Our inspection crews measure wall thickness on steel tanks and pressure vessels from a tethered drone. A hovering drone wanders, so they bring back scattered readings and cannot map a corroded patch. They need a drone payload that holds itself to the wall and sets an ultrasonic probe down on a grid of points from one attachment. The pilot must see the probe. The payload must let go on command and when its supply is cut. A stop line from the drone must halt the moving parts without making it let go. It works in damp, dust and spilled gel, not in rain.

It fits our boom: a 25 mm tube with a 5 mm cross hole, 25 mm from the end and 3 mm above the axis. It carries our probe, 16 mm across and 16 mm long, 50 g at most with gel; its two leads have plugs 3.5 mm across. Gel arrives in a 4 mm tube.

We are a small drone workshop and build for our own crews. We do not work carbon laminate, and our volume pays for no tooling.

| Need | Target or limit |
|---|---|
| Built a year | 30 |
| Mass without boom | 3 kg at most |
| Width × height × depth, with leads | 450 × 350 × 250 mm at most |
| Area read from one attachment | 65 × 65 mm at least |
| Walls | flat, and shells from 1.5 m across, inside and outside; paint up to 0.2 mm |
| One reading, gel included | 4 s at most |
| Press on the probe's face | 4 N at least; must survive 15 N |
| Knock in docking, or a hand on the frame | 100 N |
| Drone's pull, down or sideways, 1 m out from the wall | 100 N; it may let go but not break |
| Supply | 24 V, 4 A at most |
| Materials and bought parts | €2,500 each |

# The design

**What the wall and the drone ask**

The hold must carry 3 kg, or 29 N, in friction while the probe presses. The worst wall is the inside of a shell, where a flat holding face touches only at its edges. I size for the smallest shell, 1.5 m across. The worst structural load is the drone's 100 N, 1 m out: about 82 N m where the boom enters the frame.

**Holding on**

1. *Six electromagnets, 45 mm across, 24 V, 6 W each.* Suction cups leak on scale and paint. Permanent magnets need a release drive and do not let go when the supply is cut. I estimate 98 N each on a flat wall through 0.2 mm of paint, and 32 N inside the 1.5 m shell. With friction of 0.2, six give 6 × 32 × 0.2 = 38 N, from which the probe's press of 8 N takes 1.6 N. Four would give 26 N, less than the weight limit.

2. *Two hinged rails of three magnets.* On a 1.5 m shell the wall slopes about 10° at the magnets. On a rigid frame, a 45 mm face would stand open by 8 mm at one edge. The rails swing 10° one way and 20° the other. Each magnet also rocks on a rubber washer. Spring hinges are bought. Skids with arched fins, 3.5 mm behind the magnets' faces, meet the wall first if a rail comes in askew.

**Moving the probe over the patch**

3. *A delta robot with three rotary cranks.* A gantry needs two guides, a third axis to press, and a motor that travels, with its guides in gel and grit. The delta keeps all three motors on the frame, and the same motors lift and press. It pays in reach: a 74 mm square.

4. *Cranks of 56 mm and rods of 90 mm, in pairs 30 mm apart.* The pairs keep the moving head square to the frame. At a corner a rod skews asin(50.5/90) = 34°; the ball links allow 44°. With 70 mm rods the same corner would take 46° and bind. Over both kinds of 1.5 m shell, the cranks use −24° to 67°, inside end points of −25° and 71°.

5. *Hobby-size digital servos, 0.6 N m rated, 1.5 N m at stall.* I estimate that pressing with 8 N in a lower corner asks 0.45 N m of one crank. Industrial drives would break the cost aim. The servo's two ball bearings carry the crank. At stall its tip pushes 1.5/0.056 = 27 N.

**Landing flat, with gel**

6. *A probe plate on three ball-ended links, with a spring behind it.* A sliding bush would hold the probe's angle, but the face must find the wall's. The plate rocks 6° and plunges 5 mm; a corner of the square on the 1.5 m shell needs asin(37/750) = 2.8°. The spring gives 6 to 10 N, and 8 N at the working plunge of 2.5 mm. A Hall sensor reads the plunge, so the controller presses by feel.

7. *Gel fed under a hovering probe.* A sponge lip seals on the wall while the face hovers 0.4 mm off it. The space is π/4 × 16² × 0.4 = 80 mm³, which 50 mm³/s fills in 1.6 s. The lip takes about 3 N of the spring's 8 N.

**Getting the boom's load into the frame**

8. *One tube through two plates.* Bolted to a single 3 mm plate, a 36 mm flange would put half of 85 N m into each side: 42,500/(36 × 3²/6) = 790 MPa, against a yield of 503 for 7075-T6. Through two plates 33 mm apart, the load becomes a couple in their planes: 82/0.033 = 2.5 kN. The coupling seats in a 30 mm hole in each plate, with four M4 screws. A bought clamp closes its slit end on the boom. A ball lock pin, 3 mm off the axis, allows one way up in each of two holes. The hole with one dot sets the rails upright. The hole with two dots, a quarter turn on, sets them along a lying vessel, whose curve would otherwise run along the straight rails; its pin goes in from the slit's side, clear of the board's case. The coupling is of 7075-T6: at 100 N m its slit's end sees about 260 MPa even without the second pin hole, and 6061-T6 guarantees only about 240.

9. *Plates of 7075-T6 in the main load path, phenolic laminate for the rest.* Carbon is out by the brief. Aluminium throughout would add weight where loads are small. All plates are 3 mm, so one slot width serves every joint.

**Power, leads and stopping**

10. The magnets take 36 W, or 1.5 A. With the servos at stall the total is about 3.4 A. The servo supply runs only while the drone's stop loop carries current; the magnets have their own switches. The board is varnished and sits in a case whose seam clamps the leads. The probe's leads, sensor lead and gel tube pass through grommets in the coupling and make a loose turn behind the effector, as slack for the corners. A wide-angle camera on the top crossbar watches the probe.

**How 30 a year are made**

- Plates: routed from sheet with a 2 mm cutter, so square slots have relieved corners. The aluminium is anodised.
- Hub, clamp, servo blocks, housings, brace, camera mount and board case: printed in PA12, since moulds do not pay and their ducts and pockets are slow to mill.
- Cranks: milled 6061. Coupling: turned, milled and slit. Plunger: turned. Rods: turned 303 stainless. Threaded posts for the camera: turned brass.
- Washers and lip: cut from sheet. Springs: coiled. Control board: assembled and varnished.
- Bought: magnets, servos, horns, hinges, ball links, pump, camera, range finder, lamp, switches, connectors and screws.

**Order of assembly**

1. Glue the guard fins into the base plate; screw on the coupling and fit its grommets.
2. Build each servo with blocks, horn and crank, and screw it down. Add range finder and lamp.
3. Slide the rear plate, with tie, tray, board and brace, over the coupling.
4. Build the effector; join it with six rods and hook on the tie springs.
5. Close the frame with crossbars and side plates, the left one carrying the pump, then hang the finished rails.
6. Fit the camera, plug the leads into the board from behind and close the lid.

For service, the camera comes off with two knobs, the pump slides out behind its cover, and one pinch screw frees the probe. A new camera or pump also means opening the board's lid, to plug in its lead. A new probe's leads must be drawn through the head and the coupling.

**Check against the brief**

- 30 a year: met; no piece needs a mould or die.
- Mass: met by estimate, about 2.5 kg of the 3 kg allowed. Carbon plates would give 2.2 kg. To be weighed.
- Size: met with the rails upright, about 407 × 313 × 230 mm with leads, within 450 × 350 × 250 mm.
- Area: met, 74 × 74 mm against 65 × 65 mm. A larger patch needs several attachments.
- Walls: the rails' swing and the robot's reach are met on flat walls and upright shells, and on lying vessels with the boom pinned in the second hole. The height is missed there, since the payload then stands about 407 mm high: may it pass the 350 mm? The hold is to be tested; inside shells it is the weak point.
- Reading time: 3.3 s planned, to be tested. The gel must be thin: at 1 Pa s, 385 mm of 2.5 mm bore already takes 0.2 bar of suction, so the drone's own feed needs a wider hose: each metre of 4 mm tube with that bore takes another 0.5 bar. The brief says 4 mm; may the feed be wider up to the coupling on our brace?
- Press: about 5 N on the face, to be tested. At 15 N the plate rests on the hub's stop; survival is to be tested.
- 100 N knock: met for rail and crossbar. With a skid hit in the middle, the rail sees 100 × 60/26.6 = 226 MPa in bending; the crossbar sees at most 5,600/19.5 = 287 MPa, against a yield of 503. The side plates, skids, hinges, stops, fins, rear tie and camera mount are to be tested, and so is a hit on one fin, which also twists the rail.
- 100 N on the boom: to be tested on paint, missed on bare steel. On paint the magnets let go first in yaw, at 294 N × 0.242 m = 71 N m. On bare steel they may hold to 100 N m. I then estimate 260 MPa at the slit's end, without the second pin hole, and up to 490 MPa at one corner of the base plate. Both parts are of 7075-T6, with a typical yield of 503 and a guaranteed minimum of about 470 MPa. The base plate would pass that minimum, and there is no breakaway. So before release the base plate must be made thicker, by an amount still to be worked out with a margin under the guaranteed yield; that costs some weight and a second slot width. The model doesn't have this change yet: its base plate is 3 mm. What the second pin hole, 5 mm from the slit's end, does to the stress there is to be worked out too; it may grow 470/260 = 1.8 times before the coupling yields.
- Supply: met, 24 V and 3.4 A of at most 4 A.
- Letting go and stopping: provided for in the circuit, to be tested. The servos have no brake, so the arms can sag after a stop. Halting them therefore stays open: unless the 250:1 gears prove to hold the arms and head without current, the drives need a brake before release.
- Boom, probe and gel tube: the fits are met, with a 25.3 mm socket, a pin hole 25 mm from the boom's end and 3 mm above its axis, a 16.3 mm clamp bore, 7 mm ways for the 3.5 mm plugs and fittings for 4 mm tube. Carrying a 50 g probe at the planned speed is to be tested.
- Sight of the probe, and work in damp, dust and gel: to be tested.
- Cost: not costed; materials and bought parts must be priced against the €2,500 before release. Catalogue servos, flat plates and printed nylon serve it.
- First article: check, with the probe at each corner of its square, that the tie springs' long hooks keep their coils clear of the rods and ball links.

design.py (build123d, millimetres) builds the pieces and their assembly, and ends with product, the parts list, where each made piece names the folder of its shop programs. Its other words: bodies: what moves as one, the first standing still; joins: how the copies of a body hold; joints: a tree, each at 0 in the pose drawn; holds_by: the pair that keeps a setting, or hand, or load; stops: copies that meet at the end of a range; loops: pins that close a linkage; springs: their two ends; cables: drawn only; order: each copy with the way it comes from, and how far; show: about six seconds of the product at work; stands: false if it is held, hung or bolted down; mounted: what a wall, door or bench holds; yearly: how many are made in a year; spec: the ratings, loads, sizes and flows of such a product; drives: what moves each axis; tools: tool points with their payload. Part 1 of 3:

FILE: design.py
"""Drone payload for thickness grids: six holding magnets on two hinged rails, and a delta robot that sets an ultrasonic probe on the wall."""

import math

from build123d import *


# Sizes are in the wall frame: X to the right, Y up, Z toward the wall, origin on the centre line. A depth counts backward from Z = 0.
PLATE = 3
SLOT = PLATE + 0.2
RELIEF_R, RELIEF_IN = 1.1, 0.7  # corner reliefs for a 2 mm router bit
CLEAR = {2: 2.3, 2.2: 2.5, 3: 3.3, 4: 4.3}
CSK_M3 = 6.8
INSERT_D, INSERT_L, INSERT_HOLE = 4, 4, 6  # M3 heat-set inserts

# Flat holding magnets, 24 V 6 W. Through 0.2 of paint each holds 98 N on a flat wall, 65 N outside and 32 N inside a shell 1.5 m across, the smallest that the payload is rated for.
MAGNET_D, MAGNET_H, RING_BORE, POLE_D = 45, 12, 41, 21.5
MAGNET_THREAD, MAGNET_THREAD_L = 5, 6.5
LEAD_HOLE, LEAD_Z = 3.5, 6.3
LEAD_ANGLES = [(35, -22, -40), (40, 22, -8)]  # how each magnet is turned on the right and the left rail
POTTING_T, POTTING_BELOW = 2, 0.2
SLEEVE_D, SLEEVE_L, SLEEVE_HOLE = 7, 5, 7.3  # the screw tightens on the sleeve, which rocks in the rail
WASHER_D, WASHER_T, MAGNET_GAP = 16, 2.5, SLEEVE_L - PLATE  # 40 Shore A, squeezed by a fifth
MAGNET_PITCH, MAGNET_X = 123, 10
CENTRE_HEIGHT = MAGNET_PITCH + MAGNET_D / 2

# Rails, measured from their hinge axis
HINGE_X, HINGE_DEPTH, HINGE_Y = 121, 28.5, 68.5
HINGE_L, KNUCKLE_D, HINGE_PIN, LEAF_FACE, LEAF_T, LEAF_W = 40, 11.5, 4, 6, 2.5, 26
HINGE_HOLE_X, HINGE_HOLE_PITCH = 19, 19
TOE_IN, TOE_OUT = 10, 20  # the smallest shell takes 10 each way, and the rest lets a rail land askew
RAIL_IN, RAIL_W, PAD_D, MIDDLE_PAD_D = 8.5, 22, 44, 22  # the end pads land on the side plate
RAIL_FRONT = LEAF_FACE + PLATE
WALL_Z = RAIL_FRONT + MAGNET_GAP + MAGNET_H - HINGE_DEPTH
SKID_L, SKID_W, SKID_Y, SKID_NOSE, SKID_SCREW_X = 120, 14, 138, 20, 6.5
FIN_X, FIN_L, FIN_H, FIN_TAB = 41.5, 27, 13.5, 16  # the fins stay 3.5 behind the magnets' faces
SWITCH_BOX, SWITCH_BOX_AT, NUT_ROOM, NUT_RIM = (23, 21.5, 12), (-8.5, -10.75), 11, (15, 5)
SWITCH_SCREWS, PILOT_D, PILOT_L = [(-6, -13.5), (0, -13.5)], 1.7, 8
SWITCH_AT, SWITCH_D, SWITCH_TRAVEL, SWITCH_PROUD = (-11.5, -6), 8, 3, 1.5  # it trips after 0.5
SWITCH_L, SWITCH_PAD, SWITCH_PAD_R = MAGNET_GAP + MAGNET_H + SWITCH_PROUD, 9, 1.5  # it stands on a tongue of the rail
SWITCH_LEAD_Y, SWITCH_LEAD_Z, SWITCH_LEAD_BEND, SWITCH_LEAD_W, SWITCH_LEAD_D, SWITCH_LEAD_ROOT = -18, 6, 7.5, 3.4, 2.5, 1.5

# Frame
SIDE_X, SIDE_FRONT, SIDE_REAR, SIDE_Y, SIDE_TOP = 112, 24, 187, 122, 98
CROSS_Y, CROSS_W, CROSS_DEPTH = 111, 22, 61
POST_AT, POST_D, POST_L, POST_FLANGE_D, POST_FLANGE_T, POST_SPIGOT, POST_SPIGOT_L, POST_THREAD = 68.5, 8.5, 11, 10.5, 1.5, 7, 2.8, 4
BOND = 0.1  # play of a seat that is set in epoxy
TAB_AT, TAB_W, NUT_SEAT, NUT_POCKET, SCREW_SLOT = 8.25, 5.5, 4, (6, 7.3), 13.5  # tab, slot and captive nut joints of the plates
STOP_Y, STOP_LAP, STOP_L, STOP_HORN = 97, 8, 24, 18  # lap
BASE_DEPTH, PLATE_GAP = 145, 30
REAR_DEPTH = BASE_DEPTH + PLATE + PLATE_GAP
JOINT_HIGH, JOINT_LOW = 76, -8
MOUNT_W, MOUNT_EYE = 10, 4
TIE_TAB_X, TIE_TAB = 70, 14
FLANGE_W, FLANGE_R, FLANGE_T, FLANGE_SCREW, FLANGE_SCREW_AT, FLANGE_FILLET = 36, 4, 6, 4, 14, 2  # the coupling's two flanges
REGISTER_D, REGISTER_PLAY, REGISTER_L, REGISTER_TAPER, LEAD_IN = 30, 0.1, 2.8, 3, 0.5  # its seats in base plate and rear plate
COUPLING_L, COUPLING_BORE, WINDOW_D, WINDOW_Z, WINDOW_ANGLES = 71, 23, 10, 14, (0, 90, 180)  # ways for the sensor's lead, the probe's leads and the gel tube
MOUTH_CHAMFER, GROMMET_D, GROMMET_BORE, GROMMET_LIP = 1.5, 13, 7, 1.2  # keep them from chafing
SOCKET_D, SOCKET_L, BOOM_D, BOOM_L, BOOM_PLAY = 28.6, 50, 25, 1000, 0.3  # takes a 25 mm boom tube, 1 m to the drone, and a 28.6 seat clamp
BOOM_PIN, BOOM_PIN_Z, BOOM_PIN_OFFSET, BOOM_PIN_L = 5, COUPLING_L - SOCKET_L / 2, 3, 35  # off the axis, so that the boom locks one way up only in each hole
BOOM_PIN_ANGLES = (0, 90)  # rails upright, and rails along a lying vessel
PIN_MARK_D, PIN_MARK_DEEP, PIN_MARK_Z, PIN_MARK_ANGLES = 1.5, 0.3, BOOM_PIN_Z - 7.2, (-12, 72, 84)  # one dot at the first hole, two at the second
SOCKET_SLIT, SOCKET_SLIT_L = 3, 18
BOOM_CLAMP_D, BOOM_CLAMP_W, BOOM_CLAMP_EAR, BOOM_CLAMP_SCREW_R = 33, 10, 16, 18.5
BRACE_SCREWS, BRACE_FOOT_Y, BRACE_FOOT_DEPTH, BRACE_CLIP = [(21, -65), (21, -74)], (-73, -55), 170, (35, -64)
PUMP_Y, PUMP_DEPTH, PUMP_BOX, PUMP_SIZE, PUMP_Z, PUMP_SCREW = -88.5, 107, (30, 21, 24), (30, 14, 12), -3.5, (4.5, 7.5)
PUMP_PORTS, PUMP_PORT_L, PUMP_WINDOW = {"in": (8, 4), "out": (15, 4), "lead": (23, 3)}, 4, (8, 3)  # on its back: place and diameter; the window's width and closed end
PUMP_WEB, PUMP_BLEND = (3, 7), 4
INLET_X, INLET_SIZE, INLET_Y = 14, (8.5, 19, 16), -7
RANGER_AT, RANGER_LENS, RANGER_SCREW = (40, 60), 14, 25
LAMP_AT, LAMP_D, LAMP_SCREW = (67, 77), 12.5, 10.5
EAR_T = 4
BOARD_AT, BOARD_SIZE, BOARD_T, BOARD_HOLE_IN = (-30, 61), (100, 64), 1.6, (16, 4)  # behind the rear plate
BOARD_HOLES = [(i * (BOARD_SIZE[0] / 2 - BOARD_HOLE_IN[0]), j * (BOARD_SIZE[1] / 2 - BOARD_HOLE_IN[1])) for i in (-1, 1) for j in (-1, 1)]
CASE_SIZE, CASE_R, CASE_WALL, BOARD_LIFT, BOARD_ROOM = (117, 69), 4, 1.2, 4.2, 16  # tray and lid round the board
CASE_SEAM = BOARD_LIFT + BOARD_T
LID_SKIRT, LID_PLAY, LID_POST, LID_POST_D = 3, 0.2, 4.2, 7.2
CASE_SCREWS = [(i * (CASE_SIZE[0] / 2 - CASE_R), j * (CASE_SIZE[1] / 2 - CASE_R)) for i in (-1, 1) for j in (-1, 1)]

# Sockets at the board's left (-1) and right (1) edge: place along the edge, from the board's middle, and the lead's diameter
SOCKETS = {"power": (-1, -15.3, 4), "servo 1": (-1, -5.2, 3.5), "left rail": (-1, 6.3, 4), "camera": (-1, 17.3, 3), "pump": (-1, 25, 3),
           "lamp": (1, -24.5, 3), "ranger": (1, -16.2, 3), "right rail": (1, -4.6, 4), "servo 3": (1, 6.7, 3.5), "probe": (1, 15.4, 2), "servo 2": (1, 24.1, 3.5)}
DRONE_SOCKET_AT, DRONE_PLUG_AT = (17, 9), (-15, 0)
POWER_PEG_D, POWER_PEG_IN, POWER_MOUTH_IN = 3, 5.9, 1.3  # Micro-Fit 3.0 socket 43650-0200
POWER_PLUG, POWER_LATCH = (7.7, 6.9, 4.4), (7, 3.4, 3.5)  # what stands out of it of the mated plug 43645-0200
BAY_L, BAY_W, BAY_R = 11, 12, 2.5  # the case's bay leaves 12 behind that plug, where its two wires gather into their sheath and dip to the seam
PLUG_L, SWITCH_PLUG_L, SPLICE_SIZE, SPLICE_AT = 24, 20, (12, 18, 7), (21, 22)
GAUGE_PLUG_AT = (185, -87, -150)
DRONE_PLUG_D, DRONE_PLUG_L, DRONE_PLUG_BACK, DRONE_PLUG_SEAT, LUER_D, LUER_L, LUER_STEM, BRACE_EYE_L = 10, 13, 5, 2.4, 8, 8, 5, 10
# In-line plugs that hang on the rails' leads: X, Y, Z of the middle, and the way the lead runs through
PLUGS = [(147, 57, -30, 245), (163, -66, -24, 270), (173, -88, -40, 245), (-172, -67, -22, 270), (-184, -90, -34, 30), (-157, -91, -44, 330)]
SWITCH_PLUGS = [(143, -46, -27, 130), (-149, 68, -29, 300)]

# Camera
BRIDGE_T, BRIDGE_W = 4.5, 17
BRIDGE_RELIEF, BRIDGE_RELIEF_X = 3, (38, 46)  # clears the hinge leaves when the bridge stands on a side of the frame
CAMERA_TILT, LENS_Y, LENS_DEPTH, LENS_D, LENS_L = 48, 14.5, -16, 26, 17
CAMERA_SIZE, CAMERA_BOX, CAMERA_BOX_R, CAMERA_WALL, CAMERA_SCREW, CAP_BOSS = (28, 28, 11), (40, 38), 7.5, 2, (12, 16.6), 2.5
CAMERA_RIB_D = 6.4

# Delta robot; an arm's own frame has X along the servo shaft and Y outward
ARMS = (0, 120, 240)
SHAFT_R, CRANK_L, ROD_L, EFFECTOR_R, ROD_PAIR = 45.5, 56, 90, 41, 30
POSE = (10.5, -3.5, -62)
CRANK_BACK, CRANK_FORWARD = -25, 71  # end points set in the servos; the scan takes -24 to 67, and a crank that goes there alone leaves the ball links free
SCAN = 37
SERVO_L, SERVO_W, SERVO_H, SERVO_X = 44, 22, 40, -19
SHAFT_DEPTH = BASE_DEPTH - SERVO_W / 2
LUG_Z, LUG_T, LUG_PITCH, LUG_HOLE_Y, LUG_L = -10, 2.5, 53, 5, 60
SERVO_MID = (SERVO_L - SERVO_W) / 2
SERVO_SEAMS, SERVO_NOTCH = (-14, -35), 3.5
SERVO_GROOVES, SERVO_GROOVE_Z, SERVO_GROOVE_PITCH = 7, -17, 2.4
SPLINE_D, SPLINE_TOP = 5.9, 6  # 25 tooth servo spline
HORN_D, HORN_TOP, HORN_T, HORN_HOLE_R = 20, 12, 3, 7
HORN_RECESS_D = HORN_D + 0.2
BLOCK_L, BLOCK_W, BLOCK_H, BLOCK_SCREW, BLOCK_NUT, BLOCK_SINK = 26.5, 8.6, 20, 16, 4.5, 3
BLOCK_SLOT, BLOCK_SLOT_LEAD = (4.4, 5.5), 0.4  # a push fit on the flats of ISO 10511 M3 nuts, which no spanner reaches
BLOCK_X = SERVO_X + LUG_Z - LUG_T
BLOCK_Y = [SHAFT_R + SERVO_MID + s * LUG_PITCH / 2 for s in (-1, 1)]
GUARD_AT, GUARD_ANGLE, GUARD_H = (-72, 42), 46, 28
CRANK_W, CRANK_HUB, CRANK_TIP, CRANK_ROOT, CRANK_FILLET = 16, 23, 9, 12, 6
CRANK_SLOT, CRANK_SLOT_W, CRANK_KEY_HOLE, CRANK_RECESS, CRANK_SINK, CRANK_SINK_D = (16.5, 46), 6.4, 5, 1, 6, 6
BALL_D, BALL_NECK, BALL_FOOT, BALL_TOP = 9, 4, (ROD_PAIR - CRANK_W) / 2, 5
EYE_D, EYE_T, BARREL_D, LINK_END, LINK_THREAD_L = 13.5, 3, 7, 28, 12
LINK_SWING = math.degrees(math.acos(EYE_T / BALL_D) - math.asin(BALL_NECK / BALL_D))  # 44 each way from square; the scan's corners take 34
ROD_D, ROD_THREAD, ROD_STUD, ROD_RELIEF_D, ROD_RELIEF_L = 4.5, 3, 9, 2.3, 1.1
ROD_BODY = ROD_L - 2 * LINK_END
HOOK_AT, HOOK_GROOVE_D, HOOK_GROOVE_W = 4, 2.4, 5  # shallow vees, in whose roots the hooks pivot as the rods skew
TIE_SPRING_D, TIE_SPRING_WIRE, HOOK_R, HOOK_L = 4.2, 0.35, 2, 8  # long open hooks keep the coils off the rods and ball links
TIE_SPRING_L = ROD_PAIR + HOOK_GROOVE_D + TIE_SPRING_WIRE  # round the far sides of both grooves, to the middle of the wire

# Effector and probe, from the plane of the rod balls. The probe plate floats on its three links: it plunges against a spring and rocks 6 degrees each way, so that the face lies flat on the wall.
HUB_T, HUB_D, HUB_BOSS, SPIDER_SCREW_R = 9, 36, 26, 24
SPIDER_Z, SPIDER_SEAT_R = 7.5, 30
TIP_R, TIP_ANGLE, EYE_R, EYE_ANGLE, SPACER_L, SPACER_D = 64, 132, 28, 71, 3, 7
PROBE_PLATE_Z, PROBE_PLATE_R, PLUNGE, WORKING_PLUNGE = 18.5, 36, 5, 2.5
CLAMP_Z = PROBE_PLATE_Z + PLATE
SPRING_D, SPRING_WIRE, SPRING_L = 19, 1.1, 14
SPRING_SEAT = PROBE_PLATE_Z - SPRING_L
HUB_FLOOR, HUB_BORE, HUB_POCKET, HUB_RECESS = 3, 16.5, 22.5, 29
PLUNGER_D, PLUNGER_BORE, PLUNGER_FLANGE_D, PLUNGER_FLANGE_T, PLUNGER_L = 10, 7, 22, 1.5, SPRING_L + HUB_FLOOR
PLUNGER_COLLAR_D, PLUNGER_COLLAR_T, PLUNGER_NOSE_D, PLUNGER_NOSE_L = 16, 2, 12, 5.5
CLIP_GROOVE, CLIP_GROOVE_W, CLIP_D, CLIP_T = 9, 1.15, 18.5, 1.1  # DIN 6799
SENSOR_AT, SENSOR_D, SENSOR_L = (0, -18.5), 4, 12  # under the probe's axis, where rocking on an upright shell does not change its gap
PROBE_D, PROBE_L, PROBE_FACE_D, PROBE_SEAT, PROBE_LEAD = 16, 16, 13, 6, 1.8  # the face stands 15 ahead of the tip bolts, of which the smallest shell takes 6
PROBE_Z = CLAMP_Z + PROBE_SEAT
CLAMP_D, CLAMP_H, CLAMP_TURN, CLAMP_SLIT, PINCH_R, PINCH_L, PINCH_Z = 38, 18, 42, 4, 17.3, 15, 14
CLAMP_SCREW_R, CLAMP_SCREW_ANGLES, SCREW_WAY = 15, (30, 150), 6.4  # the clamp's screws go in from behind, between the hub's arms
LIP_T, LIP_PROUD, LIP_EAR_D = 3, 0.8, 7  # soft closed-cell EPDM sponge: 3 N of the spring's 8 press it flush with the face
COLLAR_D, COLLAR_H = 21, PROBE_SEAT + PROBE_L + LIP_PROUD - LIP_T
GEL_ANGLE, GEL_R, GEL_Z = EYE_ANGLE + 180, 27, 9
GUARD_BLOCK_AT, GUARD_BLOCK, GUARD_BLOCK_FOOT = (29, 7.5), (8, 7, 10), 4  # stands beside the gel elbow
GEL_DUCT, GEL_DUCT_R, GEL_HOVER = 2.4, 10.5, 0.4
GEL_FLOW = 50  # mm3 a second, or 3 ml/min: thin gel of 1 Pa s in 4 x 2.5 tube, which takes 0.2 bar of suction and 0.35 of delivery
GEL_SECONDS = round(math.pi * PROBE_D**2 / 4 * GEL_HOVER / GEL_FLOW, 1)  # fills the 80 mm3 between probe, lip and wall


def polar(r, angle):
    return r * math.cos(math.radians(angle)), r * math.sin(math.radians(angle))


def turned(point, angle):
    c, s = polar(1, angle)
    return (point[0] * c - point[1] * s, point[0] * s + point[1] * c, *point[2:])


def outline(corners, radius):
    """A polygon with round corners; a corner's third number is a radius of its own."""
    area = sum(a[0] * b[1] - b[0] * a[1] for a, b in zip(corners, corners[1:] + corners[:1]))
    with BuildSketch() as sketch:
        Polygon(*[c[:2] for c in corners[:: 1 if area > 0 else -1]], align=None)
        for x, y, *own in corners:
            if r := own[0] if own else radius:
                fillet(sketch.vertices().sort_by_distance((x, y, 0))[0], r)
    return sketch.sketch


def mortise(length, width):
    """A square-ended slot with relieved corners."""
    with BuildSketch() as sketch:
        Rectangle(length, width)
        with GridLocations(length - 2 * RELIEF_IN, width - 2 * RELIEF_IN, 2, 2):
            Circle(RELIEF_R)
    return sketch.sketch


def tab(width):
    """A tab that stands out toward +X from an edge along Y."""
    with BuildSketch() as sketch:
        with Locations((PLATE / 2 - 0.5, 0)):
            Rectangle(PLATE + 1, width)
    return sketch.sketch


def tab_reliefs(width):
    with BuildSketch() as sketch:
        with Locations((RELIEF_IN, 0)), GridLocations(0, width + 2 * RELIEF_IN, 1, 2):
            Circle(RELIEF_R)
    return sketch.sketch


def with_tabs(plate, places, width):
    with BuildSketch() as sketch:
        add(plate)
        with Locations(*places):
            add(tab(width))
            add(tab_reliefs(width), mode=Mode.SUBTRACT)
    return sketch.sketch


def with_joints(plate, places):
    """Two tabs and a T-slot for an M4 screw and lock nut, at each place on the plate's edge."""
    with BuildSketch() as sketch:
        add(with_tabs(plate, [p * Pos(0, s * TAB_AT) for p in places for s in (-1, 1)], TAB_W))
        with Locations(*places):
            SlotOverall(2 * SCREW_SLOT, CLEAR[4], mode=Mode.SUBTRACT)
            with Locations((-NUT_SEAT - NUT_POCKET[0] / 2, 0)):
                RectangleRounded(*NUT_POCKET, RELIEF_R, mode=Mode.SUBTRACT)
            with Locations((-NUT_SEAT - RELIEF_R, 0)):
                SlotCenterToCenter(NUT_POCKET[1], 2 * RELIEF_R, rotation=90, mode=Mode.SUBTRACT)
    return sketch.sketch


def joint_holes():
    """What a side plate has for one such joint, along X."""
    with BuildSketch() as sketch:
        Circle(CLEAR[4] / 2)
        with GridLocations(2 * TAB_AT, 0, 2, 1):
            add(mortise(TAB_W + 0.2, SLOT))
    return sketch.sketch


def coupling_holes():
    """What base plate and rear plate each have for the coupling"""
    with BuildSketch() as sketch:
        Circle(REGISTER_D / 2)
        with Locations(*FLANGE_SCREWS):
            Circle(CLEAR[FLANGE_SCREW] / 2)
    return sketch.sketch


def edge(side, y):
    """A place on the right (1) or left (-1) edge of a plate that spans the frame."""
    return Pos(side * SIDE_X, y) * Rot(0, 0, 90 - side * 90)


BASE_JOINTS = [(-1, JOINT_LOW), (1, JOINT_LOW), (1, JOINT_HIGH)]
REAR_JOINTS = [(side, y) for side in (-1, 1) for y in (JOINT_LOW, JOINT_HIGH)]
HINGE_HOLES = [s * HINGE_Y + t * HINGE_HOLE_PITCH / 2 for s in (-1, 1) for t in (-1, 1)]
MAGNET_Y = (-MAGNET_PITCH, 0, MAGNET_PITCH)
FLANGE_SCREWS = [(i * FLANGE_SCREW_AT, j * FLANGE_SCREW_AT) for i in (-1, 1) for j in (-1, 1)]
BOTTOM = (Align.CENTER, Align.CENTER, Align.MIN)
TOP = (Align.CENTER, Align.CENTER, Align.MAX)


# Magnets and rails
def make_magnet_cup():
    with BuildPart() as cup:
        Cylinder(MAGNET_D / 2, MAGNET_H, align=BOTTOM)
        chamfer(cup.edges().filter_by(GeomType.CIRCLE), 0.3)
        with BuildSketch(Plane.XY.offset(MAGNET_H)):
            Circle(RING_BORE / 2)
            Circle(POLE_D / 2, mode=Mode.SUBTRACT)
        extrude(amount=-POTTING_T - POTTING_BELOW, mode=Mode.SUBTRACT)
        Cylinder(MAGNET_THREAD / 2, MAGNET_THREAD_L, align=BOTTOM, mode=Mode.SUBTRACT)
        with BuildSketch(Plane.YZ.offset(RING_BORE / 2)):
            with Locations((0, LEAD_Z)):
                Circle(LEAD_HOLE / 2)
        extrude(amount=5, mode=Mode.SUBTRACT)
    return cup.part


def ring(outside, bore, height):
    with BuildPart() as part:
        Cylinder(outside / 2, height, align=BOTTOM)
        Hole(bore / 2)
    return part.part


def make_potting():
    return ring(RING_BORE - 0.04, POLE_D + 0.04, POTTING_T)


def make_magnet_washer():  # lets each magnet rock and seat flat
    return ring(WASHER_D, SLEEVE_HOLE, WASHER_T)


def make_rail():
    with BuildPart() as rail:
        with BuildSketch() as plan:
            with Locations((RAIL_IN + RAIL_W / 2, 0)):
                Rectangle(RAIL_W, 2 * MAGNET_PITCH)
            with Locations((MAGNET_X, 0)):
                Circle(MIDDLE_PAD_D / 2)
                with GridLocations(0, 2 * MAGNET_PITCH, 1, 2):
                    Circle(PAD_D / 2)
            fillet([v for v in plan.vertices() if min(abs(v.X - RAIL_IN), abs(v.X - RAIL_IN - RAIL_W)) < 0.01], 4)
            with Locations((HINGE_HOLE_X, HINGE_HOLES[0])), Locations(SWITCH_AT):  # carries the switch
                RectangleRounded(SWITCH_PAD, SWITCH_PAD, SWITCH_PAD_R)
            fillet([v for v in plan.vertices() if abs(v.X - RAIL_IN) < 0.01 and abs(v.Y - HINGE_HOLES[0] - SWITCH_AT[1]) < SWITCH_PAD], SWITCH_PAD_R)
            with Locations(*[(MAGNET_X, y) for y in MAGNET_Y]):
                Circle(SLEEVE_HOLE / 2, mode=Mode.SUBTRACT)
            with Locations(*[(HINGE_HOLE_X, y) for y in HINGE_HOLES]):
                Circle(CLEAR[4] / 2, mode=Mode.SUBTRACT)
            with Locations((HINGE_HOLE_X, HINGE_HOLES[0])), Locations(*SWITCH_SCREWS):
                Circle(CLEAR[2.2] / 2, mode=Mode.SUBTRACT)
        extrude(amount=PLATE)
        with Locations((MAGNET_X, 0, PLATE)), GridLocations(2 * SKID_SCREW_X, 2 * SKID_Y, 2, 2):
            CounterSinkHole(CLEAR[3] / 2, CSK_M3 / 2, counter_sink_angle=90)
    return rail.part


def make_skid():
    with BuildPart() as skid:
        with BuildSketch() as plan:
            with BuildLine():
                side = Line((0, SKID_W / 2), (SKID_L / 2 - SKID_NOSE, SKID_W / 2))
                TangentArc(side @ 1, (SKID_L / 2 + 1, 0), tangent=(1, 0))
                mirror(about=Plane.XZ)
                mirror(about=Plane.YZ)
            make_face()
            fillet([v for v in plan.vertices() if abs(v.X) > SKID_L / 2], 2)
            with GridLocations(2 * FIN_X, 0, 2, 1):
                add(mortise(FIN_TAB + 0.2, SLOT), mode=Mode.SUBTRACT)
            with GridLocations(2 * SKID_SCREW_X, 0, 2, 1):
                Circle(CLEAR[3] / 2, mode=Mode.SUBTRACT)
        extrude(amount=PLATE)
    return skid.part


def make_skid_fin():
    """An arched bumper that meets the wall if the rail comes in askew; X points into the skid."""
    with BuildPart() as fin:
        arch = outline([(0, -FIN_L / 2, 0), (0, FIN_L / 2, 0), (-FIN_H, FIN_L / 2), (-FIN_H, -FIN_L / 2)], FIN_L / 2 - 0.5)
        extrude(with_tabs(arch, [Pos(0, 0)], FIN_TAB), PLATE)
    return fin.part


def hinge_leaf(pin):
    with BuildPart() as leaf:
        with Locations((LEAF_W / 2, 0, LEAF_FACE)):
            Box(LEAF_W, HINGE_L, LEAF_T, align=TOP)
        with Locations((0, -HINGE_L / 8, 0), (0, 3 * HINGE_L / 8, 0)):
            Box(KNUCKLE_D + 1, HINGE_L / 4 + 0.2, 2 * KNUCKLE_D, mode=Mode.SUBTRACT)
        with Locations((0, -3 * HINGE_L / 8, 0), (0, HINGE_L / 8, 0)):
            Cylinder(KNUCKLE_D / 2, HINGE_L / 4 - 0.2, rotation=(90, 0, 0))
        Cylinder(HINGE_PIN / 2 + (0 if pin else 0.04), HINGE_L - (0.2 if pin else 0), rotation=(90, 0, 0), mode=Mode.ADD if pin else Mode.SUBTRACT)
        with Locations((HINGE_HOLE_X, 0)), GridLocations(0, HINGE_HOLE_PITCH, 1, 2):
            Hole(CLEAR[4] / 2)
    return leaf.part


def make_switch_housing():
    """Bore and lead way are open to the back: the switch goes in from there with its lead and plug, and the rail shuts them in.
    Screwed on from behind the rail. Its rim stands round a hinge nut, with room for the socket; the nut bears on the rail."""
    bend = (SWITCH_AT[0] + SWITCH_LEAD_BEND, SWITCH_LEAD_Y + SWITCH_LEAD_BEND)
    with BuildPart() as housing:
        with Locations(SWITCH_BOX_AT):
            Box(*SWITCH_BOX, align=BOTTOM)
        chamfer(housing.edges().group_by(Axis.Z)[-1], 0.6)
        Cylinder(NUT_RIM[0] / 2, NUT_RIM[1], align=BOTTOM)
        Hole(NUT_ROOM / 2)
        with Locations(SWITCH_AT):
            with Locations((-SWITCH_PAD / 2 - 1.2, 0)):
                Box(2, SWITCH_PAD, 2, align=TOP)  # locates on the rail's tongue
            Hole(SWITCH_D / 2 + 0.2)
        chamfer(housing.edges().filter_by(GeomType.CIRCLE).filter_by_position(Axis.Z, 0, 0).sort_by(SortBy.RADIUS)[0], 0.3)
        with BuildSketch():  # way for the lead
            with BuildLine() as way_out:
                Line(SWITCH_AT, (SWITCH_AT[0], bend[1]))
                CenterArc(bend, SWITCH_LEAD_BEND, 180, 90)
                Line((bend[0], SWITCH_LEAD_Y), (SWITCH_BOX[0] / 2, SWITCH_LEAD_Y))
            SlotArc(way_out.wire(), SWITCH_LEAD_W)
        extrude(amount=SWITCH_LEAD_Z + SWITCH_LEAD_W / 2, mode=Mode.SUBTRACT)
        with Locations(*SWITCH_SCREWS):
            Cylinder(PILOT_D / 2, PILOT_L, align=BOTTOM, mode=Mode.SUBTRACT)
    return housing.part


def make_contact_switch():
    button = 2.5
    with BuildPart() as switch:
        Cylinder(SWITCH_D / 2, SWITCH_L - button - SWITCH_TRAVEL, align=BOTTOM)
        Cylinder(1.5, SWITCH_L, align=BOTTOM)
        with BuildSketch(Plane.XY.offset(SWITCH_L)):
            RegularPolygon(3.3, 6, major_radius=False, rotation=30)
        extrude(amount=-button)
        with Locations((0, 0, SWITCH_LEAD_Z)):
            Cylinder(SWITCH_LEAD_D / 2, SWITCH_D / 2 + SWITCH_LEAD_ROOT, rotation=(90, 0, 0), align=BOTTOM)  # root of the lead
    return switch.part


# Frame
def side_plate(side, rear_corners, windows, screws):
    """X is the depth."""
    with BuildPart() as plate:
        with BuildSketch():
            front = [(78, -SIDE_Y), (SIDE_FRONT, -SIDE_Y, 2), (SIDE_FRONT, SIDE_Y, 2), (78, SIDE_Y), (122, SIDE_TOP), (SIDE_REAR, SIDE_TOP)]
            add(outline(front + rear_corners, 5))
            corner_windows = [[(69, 66), (86, 66), (86, 110), (78, 114), (75, 104), (62, 103), (62, 82), (69, 77)], [(29, 103), (46, 103), (46, 117), (29, 117)], [(32, 55), (41, 55), (41, 87), (32, 87)]]
            pairs = [[(x, s * y) for x, y in window] for window in corner_windows for s in (-1, 1)]
            for window in [[(30, -46), (60, -60), (85, -60), (85, 60), (60, 60), (30, 46)], *pairs, *windows]:
                add(outline(window, 3), mode=Mode.SUBTRACT)
            with Locations((HINGE_DEPTH + STOP_LAP - 10, 0)), GridLocations(0, 2 * STOP_Y, 1, 2):
                add(mortise(20, SLOT), mode=Mode.SUBTRACT)
            with Locations((CROSS_DEPTH, 0)):
                with GridLocations(0, 2 * CROSS_Y + PLATE, 1, 2):
                    add(joint_holes(), mode=Mode.SUBTRACT)
                with GridLocations(0, 2 * POST_AT, 1, 2):
                    Circle(POST_SPIGOT / 2, mode=Mode.SUBTRACT)
            with Locations(*[(depth + PLATE / 2, y) for depth, joints in ((BASE_DEPTH, BASE_JOINTS), (REAR_DEPTH, REAR_JOINTS)) for s, y in joints if s == side]):
                add(joint_holes(), rotation=90, mode=Mode.SUBTRACT)
            with Locations(*[(HINGE_DEPTH + HINGE_HOLE_X, y) for y in HINGE_HOLES]):
                Circle(CLEAR[4] / 2, mode=Mode.SUBTRACT)
            with Locations(*screws):
                Circle(CLEAR[3] / 2, mode=Mode.SUBTRACT)
        extrude(amount=PLATE)
    return plate.part


def make_left_side_plate():
    windows = [[(92, -76), (116, -76), (125, -24), (139, -24), (139, 15), (92, 15)], [(92, 24), (182, 24), (182, 56), (173, 62), (173, 92), (121, 92), (92, 107)],
               [(153, -23), (173, -23), (173, 9), (179, 17), (153, 17)]]
    return side_plate(-1, [(SIDE_REAR, -30), (131, -30), (123, -70), (121, -102)], windows, [(PUMP_DEPTH - PUMP_SCREW[1], PUMP_Y + s * PUMP_SCREW[0]) for s in (-1, 1)])


def make_right_side_plate():
    windows = [[(92, -106), (128, -81), (163, -81), (163, -46), (182, -46), (182, -25), (139, -25), (139, 2), (92, 2)], [(92, 12), (182, 12), (182, 58), (139, 58), (139, 92), (121, 92), (92, 107)],
               [(153, 63), (173, 63), (173, 93), (153, 93)], [(153, -20), (173, -20), (173, 7), (153, 7)]]
    return side_plate(1, [(SIDE_REAR, -86), (130, -86)], windows, [(BRACE_FOOT_DEPTH, y) for y in BRACE_FOOT_Y])


def make_crossbar():
    with BuildPart() as bar:
        with BuildSketch() as blank:
            Rectangle(2 * SIDE_X, CROSS_W)
            with GridLocations(2 * POST_AT, 0, 2, 1):
                Circle(POST_SPIGOT / 2, mode=Mode.SUBTRACT)
            with GridLocations(60, 0, 2, 1):
                SlotOverall(52, 9, mode=Mode.SUBTRACT)
            with GridLocations(172, 0, 2, 1):
                SlotOverall(17, 9, mode=Mode.SUBTRACT)
        extrude(with_joints(blank.sketch, [edge(-1, 0), edge(1, 0)]), PLATE)
    return bar.part


def make_stop_plate():
    """Halved into the side plate; the rail lands on its sloping horn when toed out. Origin on the hinge axis, Y is the depth."""
    heel, toe = [turned((x, -LEAF_FACE, 0), TOE_OUT) for x in (RAIL_IN - 0.5, STOP_HORN)]
    with BuildPart() as stop:
        with BuildSketch():
            add(outline([(-22, heel[1]), heel, toe, (toe[0], 5), (0, STOP_L), (-14, STOP_L), (-22, 6)], 2))
            with Locations((SIDE_X + PLATE / 2 - HINGE_X, STOP_LAP + STOP_L / 2)):
                add(mortise(STOP_L, SLOT), rotation=90, mode=Mode.SUBTRACT)
            with Locations((5, 6)):
                Circle(5, mode=Mode.SUBTRACT)
        extrude(amount=PLATE)
    return stop.part


def make_brass_nut():
    """Mounting point for the camera bridge, two on each side of the frame."""
    with BuildPart() as nut:
        Cylinder(POST_FLANGE_D / 2, POST_FLANGE_T, align=BOTTOM)
        Cylinder(POST_D / 2, POST_L, align=BOTTOM)
        Cylinder((POST_SPIGOT - BOND) / 2, POST_SPIGOT_L, align=TOP)
        ends = nut.edges().filter_by(GeomType.CIRCLE).sort_by(Axis.Z)
        chamfer([ends[0], ends[-1]], 0.4)
        Hole(POST_THREAD / 2)
    return nut.part


def make_base_plate():
    """A pinwheel with a bay for each crank, and lobes that reach the side plates."""
    bay = [(21, 33, 3), (-19, 33, 3), (-24, 60, 10), (-24, 88.5, 2), (-58, 88.5, 3)]
    top, left, right = [[turned(c, a) for c in bay] for a in ARMS]
    corners = [(32, 95), *top, (-97, 11), (-SIDE_X, JOINT_LOW + 17, 0), (-SIDE_X, JOINT_LOW - 17, 0), (-86, -24), *left, (16, -93, 7), (19, -44), *right[:4], (SIDE_X, JOINT_LOW - 20, 0),
               (SIDE_X, JOINT_LOW + 17, 0), (102, 11), (92, 24), (97, 52), (SIDE_X, JOINT_HIGH - 20, 0), (SIDE_X, JOINT_HIGH + 20, 0)]
    with BuildPart() as plate:
        with BuildSketch():
            add(with_joints(outline(corners, 4), [edge(*j) for j in BASE_JOINTS]))
            add(coupling_holes(), mode=Mode.SUBTRACT)
            with PolarLocations(0, len(ARMS)):
                with Locations(*[(BLOCK_X - BLOCK_SCREW, y) for y in BLOCK_Y]):
                    Circle(CLEAR[3] / 2, mode=Mode.SUBTRACT)
                with Locations(Pos(*GUARD_AT) * Rot(0, 0, GUARD_ANGLE)):
                    add(mortise(FIN_TAB + 0.2, SLOT), mode=Mode.SUBTRACT)
                with Locations((BLOCK_X - 11, SHAFT_R + SERVO_MID)):
                    RectangleRounded(24, 38, 5, mode=Mode.SUBTRACT)  # cools the servo
            with Locations(RANGER_AT):
                with GridLocations(0, RANGER_LENS, 1, 2):
                    Circle(RANGER_LENS / 2 + 0.7, mode=Mode.SUBTRACT)
                with GridLocations(0, 2 * RANGER_SCREW, 1, 2):
                    Circle(CLEAR[2] / 2, mode=Mode.SUBTRACT)
            with Locations(LAMP_AT):
                Circle(LAMP_D / 2 + 0.15, mode=Mode.SUBTRACT)
                with GridLocations(0, 2 * LAMP_SCREW, 1, 2):
                    Circle(CLEAR[2] / 2, mode=Mode.SUBTRACT)
        extrude(amount=PLATE)
    return plate.part


def make_rear_plate():
    """Shares the boom's load with the base plate, and takes it to four joints in the side plates."""
    left_arm = [(-92, JOINT_LOW + 15), (-SIDE_X, JOINT_LOW + 15, 0), (-SIDE_X, JOINT_LOW - 15, 0), (-96, JOINT_LOW - 15), (-42, 5), (-29, 0)]
    corners = [(-SIDE_X, SIDE_TOP, 0), (-SIDE_X, 55, 0), (-103, 52), (-89, 33), (-83, 17), *left_arm, (-24, -21), (9, -48), (12, -80), (28, -80), (28, -60, 2), (32, -56, 2), (32, -23), (SIDE_X, -23, 0),
               (SIDE_X, 7, 0), (92, 7), (92, 30), (97, 57), (SIDE_X, 59, 0), (SIDE_X, SIDE_TOP, 0)]
    windows = [[(-70, 39), (-56, 39), (-50, 28), (-24, 28), (-16, 39), (-16, 91), (-56, 91), (-58, 83), (-70, 60)], [(-6, 40), (12, 40), (12, 83), (-6, 83)], [(-4, -25), (24, -25), (24, -52), (17, -42)],
               [(-84, -9), (-46, 13), (-52, 20), (-75, 24), (-73, 12)]]
    with BuildPart() as plate:
        with BuildSketch():
            blank = with_joints(outline(corners, 4), [edge(*j) for j in REAR_JOINTS])
            add(with_tabs(blank, [Pos(s * TIE_TAB_X, SIDE_TOP) * Rot(0, 0, 90) for s in (-1, 1)], TIE_TAB))
            add(outline([(22, 26), (22, 90), (90, 90), (90, 58), (84, 30), (84, -8), (32, -8)], 4), mode=Mode.SUBTRACT)
            for window in windows:
                add(outline(window, 3), mode=Mode.SUBTRACT)
            add(coupling_holes(), mode=Mode.SUBTRACT)
            with Locations(*BRACE_SCREWS, *[(BOARD_AT[0] + x, BOARD_AT[1] + y) for x, y in BOARD_HOLES]):
                Circle(CLEAR[3] / 2, mode=Mode.SUBTRACT)
        extrude(amount=PLATE)
    return plate.part


def make_rear_tie():
    """Stiffens the rear plate's top edge; waisted for the top crank. Y is the depth from the middle of the rear plate."""
    half = [(SIDE_X, 7, 2), (SIDE_X, -28, 2), (80, -28), (45, -8)]
    with BuildPart() as tie:
        with BuildSketch():
            add(outline(half + [(-x, *rest) for x, *rest in half[::-1]], 20))
            with GridLocations(2 * TIE_TAB_X, 0, 2, 1):
                add(mortise(TIE_TAB + 0.2, SLOT), mode=Mode.SUBTRACT)
            for s in (-1, 1):
                add(outline([(s * 106, -6), (s * 106, -22), (s * 81, -22), (s * 54, -6)], 2), mode=Mode.SUBTRACT)
        extrude(amount=PLATE)
    return tie.part


def make_brace():
    """From the rear plate's tongue to the right side plate, with an eye for the gel tube's coupling. Z = 0 is the rear plate's front."""
    with BuildPart() as brace:
        extrude(outline([(15, -60), (15, -79), (30, -79), (31, -74), (39, -78), (SIDE_X, -79, 0), (SIDE_X, -60, 0), (70, -61), (39, -69), (30, -60)], 1.5), 7)
        with Locations(BRACE_CLIP):
            Cylinder(6.5, BRACE_EYE_L, align=BOTTOM)
        extrude(outline([(88, -62), (SIDE_X, -62, 0), (SIDE_X, -28, 0), (86, -28)], 2), 2.5)
        extrude(outline([(74, -71), (79, -77), (91, -79), (91, -60), (85, -55)], 1), 12)
        extrude(outline([(SIDE_X - 8, -79), (SIDE_X, -79, 0), (SIDE_X, -49, 0), (SIDE_X - 8, -49)], 1.5), 14)
        with Locations(BRACE_CLIP):
            Hole(LUER_STEM / 2 + 0.15)
        with Locations(*BRACE_SCREWS):
            Hole(INSERT_D / 2)
        with Locations(*[(SIDE_X, y, REAR_DEPTH - BRACE_FOOT_DEPTH) for y in BRACE_FOOT_Y]):
            Cylinder(INSERT_D / 2, 2 * INSERT_HOLE, rotation=(0, 90, 0), mode=Mode.SUBTRACT)
    return brace.part


def make_coupling():
    """One tube from the base plate's back at Z = 0 through the rear plate, seated in both: it is the web between them. A clamp draws its slit end shut on the boom, and a pin locks it.
    The magnets let go at 72 N m on paint and 80 to 100 on bare steel. At 100 N m the seats take 2.5 kN, the screws under 1 kN each, and the tube 115 MPa, 260 at the slit's end without the second pin hole, whose effect is still to be worked out."""
    register = (REGISTER_D - REGISTER_PLAY) / 2
    with BuildPart() as coupling:
        Cylinder(SOCKET_D / 2, COUPLING_L, align=BOTTOM)
        with BuildSketch(Plane.XY, Plane.XY.offset(PLATE_GAP - FLANGE_T)):
            RectangleRounded(FLANGE_W, FLANGE_W, FLANGE_R)
        extrude(amount=FLANGE_T)
        fillet([e for e in coupling.edges().filter_by(GeomType.CIRCLE).filter_by_position(Axis.Z, FLANGE_T, PLATE_GAP - FLANGE_T) if e.radius > FLANGE_R + 1], FLANGE_FILLET)
        with Locations((0, 0, -REGISTER_L), (0, 0, PLATE_GAP)):
            Cylinder(register, REGISTER_L, align=BOTTOM)
        with Locations((0, 0, PLATE_GAP + REGISTER_L)):
            Cone(register, SOCKET_D / 2, REGISTER_TAPER, align=BOTTOM)
        Hole(COUPLING_BORE / 2)
        with Locations((0, 0, COUPLING_L)):
            Hole((BOOM_D + BOOM_PLAY) / 2, SOCKET_L)
        rims = coupling.edges().filter_by(GeomType.CIRCLE).group_by(Axis.Z)
        mouth, seat = rims[0].sort_by(SortBy.RADIUS)
        chamfer([seat, *rims[-1]], LEAD_IN)
        chamfer(mouth, MOUTH_CHAMFER)
        with Locations(*FLANGE_SCREWS):
            Hole(FLANGE_SCREW / 2)
        with Locations(*[Rot(0, 0, angle) * Pos(SOCKET_D / 2, 0, WINDOW_Z) for angle in WINDOW_ANGLES]):
            Cylinder(WINDOW_D / 2, SOCKET_D / 2, rotation=(0, 90, 0), mode=Mode.SUBTRACT)
        with Locations(*[Rot(0, 0, angle) * Pos(0, -BOOM_PIN_OFFSET, BOOM_PIN_Z) for angle in BOOM_PIN_ANGLES]):
            Cylinder(BOOM_PIN / 2 + 0.05, SOCKET_D + 2, rotation=(0, 90, 0), mode=Mode.SUBTRACT)
        with Locations(*[Rot(0, 0, angle) * Pos(SOCKET_D / 2, 0, PIN_MARK_Z) for angle in PIN_MARK_ANGLES]):
            Cylinder(PIN_MARK_D / 2, 2 * PIN_MARK_DEEP, rotation=(0, 90, 0), mode=Mode.SUBTRACT)
        with BuildSketch(Plane.XZ):
            with Locations((0, COUPLING_L)):
                SlotOverall(2 * SOCKET_SLIT_L, SOCKET_SLIT, rotation=90)
        extrude(amount=-SOCKET_D, mode=Mode.SUBTRACT)
    return coupling.part


def make_grommet():  # as it lies in the coupling's curved wall, toward +X
    with BuildPart() as wall:
        Cylinder(SOCKET_D / 2, 2 * GROMMET_D, rotation=(0, 0, 180))
        Hole(COUPLING_BORE / 2)
        Cylinder(WINDOW_D / 2, SOCKET_D, rotation=(0, 90, 0), align=BOTTOM, mode=Mode.SUBTRACT)
    with BuildPart() as grommet:
        with BuildSketch(Plane.YZ):
            Circle(GROMMET_D / 2)
            Circle(GROMMET_BORE / 2, mode=Mode.SUBTRACT)
        extrude(amount=SOCKET_D)
        Cylinder(SOCKET_D / 2 + GROMMET_LIP, 2 * GROMMET_D, rotation=(0, 0, 180), mode=Mode.INTERSECT)
        Cylinder(COUPLING_BORE / 2 - GROMMET_LIP, 2 * GROMMET_D, rotation=(0, 0, 180), mode=Mode.SUBTRACT)
        add(wall.part, mode=Mode.SUBTRACT)
    return grommet.part


def make_boom_clamp():  # its ears stand toward +Y, and the screw runs along X
    with BuildPart() as clamp:
        Cylinder(BOOM_CLAMP_D / 2, BOOM_CLAMP_W)
        with Locations((0, BOOM_CLAMP_SCREW_R - 2)):
            Box(BOOM_CLAMP_EAR, 4, BOOM_CLAMP_W - 2)
        with Locations((0, BOOM_CLAMP_SCREW_R)):
            Cylinder(BOOM_CLAMP_W / 2 - 1, BOOM_CLAMP_EAR, rotation=(0, 90, 0))
            Cylinder(2, BOOM_CLAMP_EAR, rotation=(0, 90, 0), mode=Mode.SUBTRACT)
            Cylinder(CLEAR[4] / 2, BOOM_CLAMP_EAR, rotation=(0, 90, 0), align=BOTTOM, mode=Mode.SUBTRACT)
            Box(SOCKET_SLIT, BOOM_CLAMP_D / 2, BOOM_CLAMP_W, mode=Mode.SUBTRACT)
        Hole(SOCKET_D / 2)
    return clamp.part


def make_lock_pin():  # from under its head down
    with BuildPart() as pin:
        Cylinder(BOOM_PIN / 2, BOOM_PIN_L, align=TOP)
        chamfer(pin.edges().sort_by(Axis.Z)[0], 0.6)
        Cylinder(4.5, 8, align=BOTTOM)
        Cylinder(2, 11, align=BOTTOM)
        with Locations((0, 0, -SOCKET_D - 1.2)), GridLocations(BOOM_PIN - 1.2, 0, 2, 1):
            Sphere(1)
    return pin.part


def make_pump_housing():
    """X runs inward from the left side plate. The pump slides in from the cover's end with its tubes and lead on. Two cheeks on the front take the power inlet."""
    length, height, depth = PUMP_BOX
    with BuildPart() as housing:
        with Locations((length / 2, 0)):
            Box(length, height, depth)
        chamfer(housing.edges().filter_by(Axis.X).group_by(Axis.Y)[-1].sort_by(Axis.Z)[-1], 3)
        with BuildSketch():  # upright web at the inner end
            top, inner = height / 2, length - PUMP_WEB[0]
            add(outline([(length, 0), (length, top + PUMP_WEB[1]), (inner, top + PUMP_WEB[1]), (inner, top, PUMP_BLEND), (inner - PUMP_BLEND - 1, top), (inner - PUMP_BLEND - 1, 0)], 0))
        extrude(amount=-depth / 2)
        with Locations((length - 5, -height / 2 - 2, 0)):
            Box(10, 4, depth)
        with Locations((INLET_X, -4, depth / 2)), GridLocations(INLET_SIZE[0] + 1.8, 0, 2, 1):
            Box(1.6, 13, 6, align=BOTTOM)
        with Locations((length / 2, 0, PUMP_Z)):
            Box(length, PUMP_SIZE[1] + 0.5, PUMP_SIZE[2] + 0.5, mode=Mode.SUBTRACT)
        chamfer(housing.faces().sort_by(Axis.X)[-1].inner_wires()[0].edges(), 0.5)
        with Locations((PUMP_WINDOW[1] + length / 2, 0, -depth / 2)):
            Box(length, PUMP_WINDOW[0], depth / 2, mode=Mode.SUBTRACT)  # way for the tubes and the lead, open to the cover's end
        with Locations(*[(x, s * PUMP_SCREW[0], PUMP_SCREW[1]) for x in (0, length) for s in (-1, 1)]):
            Cylinder(INSERT_D / 2, 2 * INSERT_HOLE, rotation=(0, 90, 0), mode=Mode.SUBTRACT)
    return housing.part


def make_pump_cover():
    with BuildPart() as cover:
        with BuildSketch():
            RectangleRounded(PUMP_BOX[2], PUMP_BOX[1] + 5, 3)
            with Locations(*[(-PUMP_SCREW[1], s * PUMP_SCREW[0]) for s in (-1, 1)]):
                Circle(CLEAR[3] / 2, mode=Mode.SUBTRACT)
        extrude(amount=PLATE)
    return cover.part


def block(size, radius):
    """A plain bought housing about its middle."""
    with BuildPart() as part:
        Box(*size)
        fillet(part.edges().filter_by(Axis.Z), radius)
    return part.part


def make_gel_pump():
    with BuildPart() as pump:
        add(block(PUMP_SIZE, 1))
        for x, d in PUMP_PORTS.values():
            with Locations((x - PUMP_SIZE[0] / 2, 0, -PUMP_SIZE[2] / 2)):
                Cylinder(d / 2, PUMP_PORT_L, align=TOP)
    return pump.part


def make_power_inlet():
    with BuildPart() as inlet:
        Box(*INLET_SIZE)
        fillet(inlet.edges().filter_by(Axis.Y), 2)
        with Locations(*[(0, -INLET_SIZE[1] / 2, s * 3.8) for s in (-1, 1)]):
            Cylinder(2.8, 16, rotation=(90, 0, 0), mode=Mode.SUBTRACT)
    return inlet.part


def make_range_finder():
    """Z = 0 is the face that lies on the back of the base plate."""
    with BuildPart() as ranger:
        Box(20, 40, 10, align=TOP)
        with BuildSketch():
            SlotCenterToCenter(2 * RANGER_SCREW, 7, rotation=90)
        extrude(amount=-EAR_T)
        with GridLocations(0, RANGER_LENS, 1, 2):
            Cylinder(RANGER_LENS / 2 + 0.4, 6, align=BOTTOM)
            with Locations((0, 0, 6)):
                Cone(3.5, 5.8, 3, align=TOP, mode=Mode.SUBTRACT)
            with Locations((0, 0, 0.5)):
                Sphere(4)
        with GridLocations(0, 2 * RANGER_SCREW, 1, 2):
            Hole(CLEAR[2] / 2)
    return ranger.part


def make_lamp():
    with BuildPart() as lamp:
        with BuildSketch():
            SlotCenterToCenter(2 * LAMP_SCREW, 7, rotation=90)
        extrude(amount=-EAR_T)
        Cylinder(7, 12, align=TOP)
        Cylinder(LAMP_D / 2, 5, align=BOTTOM)
        with Locations((0, 0, 5)):
            Cone(3, 5.3, 2.5, align=TOP, mode=Mode.SUBTRACT)
        with Locations((0, 0, 2)):
            Sphere(2.5)
        with GridLocations(0, 2 * LAMP_SCREW, 1, 2):
            Hole(CLEAR[2] / 2)
    return lamp.part


def make_board():
    with BuildPart() as board:
        with BuildSketch():
            RectangleRounded(*BOARD_SIZE, 2)
            with Locations(*BOARD_HOLES):
                Circle(1.6, mode=Mode.SUBTRACT)
            with Locations((POWER_PEG_IN - BOARD_SIZE[0] / 2, SOCKETS["power"][1])):
                Circle(POWER_PEG_D / 2, mode=Mode.SUBTRACT)
        extrude(amount=BOARD_T)
    return board.part


def case_plan(grow=0):
    """The outline of the board's case with its bay for the power plug, so much larger all round."""
    with BuildSketch() as plan:
        RectangleRounded(*[v + 2 * grow for v in CASE_SIZE], CASE_R + grow)
        with Locations((-CASE_SIZE[0] / 2, SOCKETS["power"][1])):
            RectangleRounded(2 * (BAY_L + grow), BAY_W + 2 * grow, BAY_R + grow)
    return plan.sketch


def notch_at(name):
    """Where that socket's lead leaves the case."""
    side, along, _ = SOCKETS[name]
    return side * (CASE_SIZE[0] / 2 + (BAY_L if name == "power" else 0)), along


def lead_notches():
    """Where each lead crosses the seam of tray and lid, which clamp it; Z = 0 is the seam."""
    with BuildPart() as notches:
        for name, (_, _, lead) in SOCKETS.items():
            with Locations(notch_at(name)):
                Cylinder(lead / 2, 4 * CASE_WALL, rotation=(0, 90, 0))
    return notches.part


def make_power_plug():
    with BuildPart() as plug:
        Box(*POWER_PLUG, align=(Align.MAX, Align.CENTER, Align.MIN))
        with Locations((0, 0, POWER_PLUG[2])):
            Box(*POWER_LATCH, align=(Align.MAX, Align.CENTER, Align.MIN))
    return plug.part

def make_board_tray():
    with BuildPart() as tray:
        extrude(case_plan(), CASE_SEAM)
        with BuildSketch(Plane.XY.offset(CASE_WALL)):
            add(case_plan(-CASE_WALL))
            with Locations(*CASE_SCREWS):
                Circle(LID_POST_D / 2 - 0.5, mode=Mode.SUBTRACT)
        extrude(amount=CASE_SEAM, mode=Mode.SUBTRACT)
        with Locations(*BOARD_HOLES):
            Cylinder(3.75, BOARD_LIFT, align=BOTTOM)
            Hole(CLEAR[3] / 2 + 0.1)
        with GridLocations(BOARD_SIZE[0] - 2, 0, 2, 1):
            Box(2, BOARD_SIZE[1] - 12, BOARD_LIFT, align=BOTTOM)  # carries the board under its sockets
        with Locations(*CASE_SCREWS):
            Hole(PILOT_D / 2)
        with Locations((0, 0, CASE_SEAM)):
            add(lead_notches(), mode=Mode.SUBTRACT)
    return tray.part


def make_board_lid():  # Z = 0 is the seam, which its skirt covers; a bead of silicone seals it round the leads
    with BuildPart() as lid:
        extrude(case_plan(), BOARD_ROOM + CASE_WALL)
        extrude(case_plan(LID_PLAY + 1), LID_SKIRT, both=True)
        with BuildSketch():
            add(case_plan(LID_PLAY))
            for name, (_, _, lead) in SOCKETS.items():
                with Locations(notch_at(name)):
                    Rectangle(4 * CASE_WALL, lead)
        extrude(amount=-LID_SKIRT, mode=Mode.SUBTRACT)
        with BuildSketch():
            add(case_plan(-CASE_WALL))
            with Locations(*CASE_SCREWS):
                Circle(LID_POST_D / 2, mode=Mode.SUBTRACT)
        extrude(amount=BOARD_ROOM, mode=Mode.SUBTRACT)
        with Locations((0, 0, BOARD_ROOM + CASE_WALL)), Locations(*CASE_SCREWS):
            CounterBoreHole(CLEAR[2.2] / 2, 2.5, BOARD_ROOM + CASE_WALL - LID_POST)
        with Locations((*DRONE_PLUG_AT, BOARD_ROOM)):
            Cylinder(DRONE_PLUG_D, DRONE_PLUG_SEAT, align=BOTTOM)
            Cylinder(DRONE_PLUG_D / 2 + 0.15, DRONE_PLUG_SEAT, align=BOTTOM, mode=Mode.SUBTRACT)
        add(lead_notches(), mode=Mode.SUBTRACT)
    return lid.part


# Camera. The lens plane lies on the front of the tilted box, and its Z is the line of sight.
LENS_PLANE = Plane(Pos(0, LENS_Y, -LENS_DEPTH) * Rot(CAMERA_TILT, 0, 0) * Pos(0, 0, -LENS_L))
CAMERA_BACK = CAMERA_WALL + CAMERA_SIZE[2]
CAMERA_SCREWS = [(i * CAMERA_SCREW[0], j * CAMERA_SCREW[1]) for i in (-1, 1) for j in (-1, 1)]


def camera_plan(top=1):
    """The box's outline, with a rib over each of the two upper screws."""
    with BuildSketch() as plan:
        RectangleRounded(*CAMERA_BOX, CAMERA_BOX_R)
        with Locations(*[(x, y) for x, y in CAMERA_SCREWS if y * top > 0]):
            Circle(CAMERA_RIB_D / 2)
    return plan.sketch


def make_camera_mount():
    """The bridge lies on the crossbar at Y = 0."""
    corners = [LENS_PLANE.from_local_coords(p) for p in ((0, 4, -1), (0, 1 - CAMERA_BOX[1] / 2, 1 - CAMERA_BACK))]
    with BuildPart() as mount:
        with BuildSketch(Plane.XZ):
            SlotCenterToCenter(2 * POST_AT, BRIDGE_W)
            front, relieved, end = BRIDGE_W / 2, BRIDGE_W / 2 - BRIDGE_RELIEF, POST_AT + BRIDGE_W
            for s in (-1, 1):
                add(outline([(s * BRIDGE_RELIEF_X[0], front), (s * BRIDGE_RELIEF_X[1], relieved), (s * end, relieved), (s * end, front)], 0), mode=Mode.SUBTRACT)
        extrude(amount=-BRIDGE_T)
        with BuildSketch(Plane.YZ):
            Polygon((1, BRIDGE_W / 2), (1, -BRIDGE_W / 2), (corners[1].Y, corners[1].Z), (corners[0].Y, corners[0].Z), align=None)
        extrude(amount=CAMERA_BOX[0] / 2, both=True)
        with BuildSketch(LENS_PLANE):
            add(camera_plan())
        extrude(amount=-CAMERA_BACK)
        with Locations(LENS_PLANE):
            with Locations((0, 0, -CAMERA_WALL)):
                Box(CAMERA_SIZE[0] + 0.4, CAMERA_SIZE[1] + 0.4, CAMERA_SIZE[2] + 1, align=TOP, mode=Mode.SUBTRACT)
                Cylinder(LENS_D / 2 + 0.3, LENS_L + CAMERA_WALL + 1, align=BOTTOM, mode=Mode.SUBTRACT)
            with Locations((-CAMERA_BOX[0] / 2, -8, -8)):
                Cylinder(2.2, 14, rotation=(0, 90, 0), mode=Mode.SUBTRACT)
            with Locations(*[(x, y, -CAMERA_BACK) for x, y in CAMERA_SCREWS]):
                Cylinder(PILOT_D / 2, PILOT_L, align=BOTTOM, mode=Mode.SUBTRACT)
        with Locations(Plane.XZ), GridLocations(2 * POST_AT, 0, 2, 1):
            Cylinder(2.3, 3 * BRIDGE_T, mode=Mode.SUBTRACT)
    return mount.part


def make_camera_cap():
    with BuildPart() as cap:
        extrude(camera_plan(-1), CAMERA_WALL)
        with Locations(*CAMERA_SCREWS):
            Cylinder(2.3, CAMERA_WALL + CAP_BOSS, align=BOTTOM)
            Hole(CLEAR[2.2] / 2)
    return cap.part


def make_camera():
    front = CAMERA_WALL + LENS_L
    with BuildPart() as camera:
        Box(*CAMERA_SIZE, align=TOP)
        Cylinder(LENS_D / 2, front, align=BOTTOM)
        chamfer(camera.edges().sort_by(Axis.Z)[-1], 1)
        with Locations((0, 0, front)):
            Cone(9.5, 10.5, 2, align=TOP, mode=Mode.SUBTRACT)
            Cylinder(7.5, 2, align=TOP)
            Cone(5, 6.5, 1.5, align=TOP, mode=Mode.SUBTRACT)
        with Locations((0, 0, front - 7)):
            Sphere(7, arc_size1=45, align=None)
    return camera.part


def make_knob_screw():
    with BuildPart() as knob:
        with Locations((0, 0, 3)):
            Cylinder(8.25, 5, align=BOTTOM)
        fillet(knob.edges().filter_by(GeomType.CIRCLE), 1)
        Cylinder(4.5, 3, align=BOTTOM)
        Cylinder(2, 16, align=TOP)
    return knob.part


# Delta robot
def make_servo_case():
    """Z is the output shaft, from the top of the case."""
    with BuildPart() as case:
        with Locations((SERVO_MID, 0)):
            Box(SERVO_L, SERVO_W, SERVO_H, align=TOP)
        fillet(case.edges().filter_by(Axis.Z), 1.5)
        with Locations((SERVO_MID, 0, LUG_Z)):
            Box(LUG_L, SERVO_W - 3, LUG_T, align=TOP)
            with GridLocations(LUG_PITCH, 2 * LUG_HOLE_Y, 2, 2):
                Cylinder(CLEAR[3] / 2, LUG_T, align=TOP, mode=Mode.SUBTRACT)
        with Locations(*[(SERVO_MID, 0, SERVO_GROOVE_Z - SERVO_GROOVE_PITCH * k) for k in range(SERVO_GROOVES)]), GridLocations(0, SERVO_W, 1, 2):
            Box(SERVO_L - 5, 1.6, 1.2, mode=Mode.SUBTRACT)
        for z in SERVO_SEAMS:
            with BuildSketch(Plane.XY.offset(z)), Locations((SERVO_MID, 0)):
                Rectangle(SERVO_L + 1, SERVO_W + 1)
                RectangleRounded(SERVO_L - 0.6, SERVO_W - 0.6, 1.2, mode=Mode.SUBTRACT)
            extrude(amount=-0.4, mode=Mode.SUBTRACT)
        for z, sunk in ((-SERVO_NOTCH / 2, -1), (SERVO_NOTCH / 2 - SERVO_H, 1)):  # the case screws sit in notches at the corners
            with Locations((SERVO_MID, 0, z)), GridLocations(SERVO_L - SERVO_NOTCH, SERVO_W - SERVO_NOTCH, 2, 2):
                Box(SERVO_NOTCH, SERVO_NOTCH, SERVO_NOTCH, mode=Mode.SUBTRACT)
                with Locations((0, 0, sunk * SERVO_NOTCH / 4)):
                    Cylinder(1.4, SERVO_NOTCH / 2)
        Cylinder(6.5, 1.5, align=BOTTOM)
        Cylinder(SPLINE_D / 2 + 0.04, 2 * SPLINE_TOP, mode=Mode.SUBTRACT)
    return case.part


def make_servo_output():
    with BuildPart() as output:
        Cylinder(SPLINE_D / 2, 2 * SPLINE_TOP)
        with Locations((0, 0, SPLINE_TOP)):
            Hole(1.5, 7)
    return output.part


def make_horn():
    with BuildPart() as horn:
        with Locations((0, 0, HORN_TOP)):
            Cylinder(HORN_D / 2, HORN_T, align=TOP)
            Cylinder(4.5, HORN_TOP - 2, align=TOP)
            CounterBoreHole(1.6, 3, HORN_T)
            with GridLocations(2 * HORN_HOLE_R, 0, 2, 1):
                Hole(1.5)
        Cylinder(SPLINE_D / 2, SPLINE_TOP, align=BOTTOM, mode=Mode.SUBTRACT)
    return horn.part
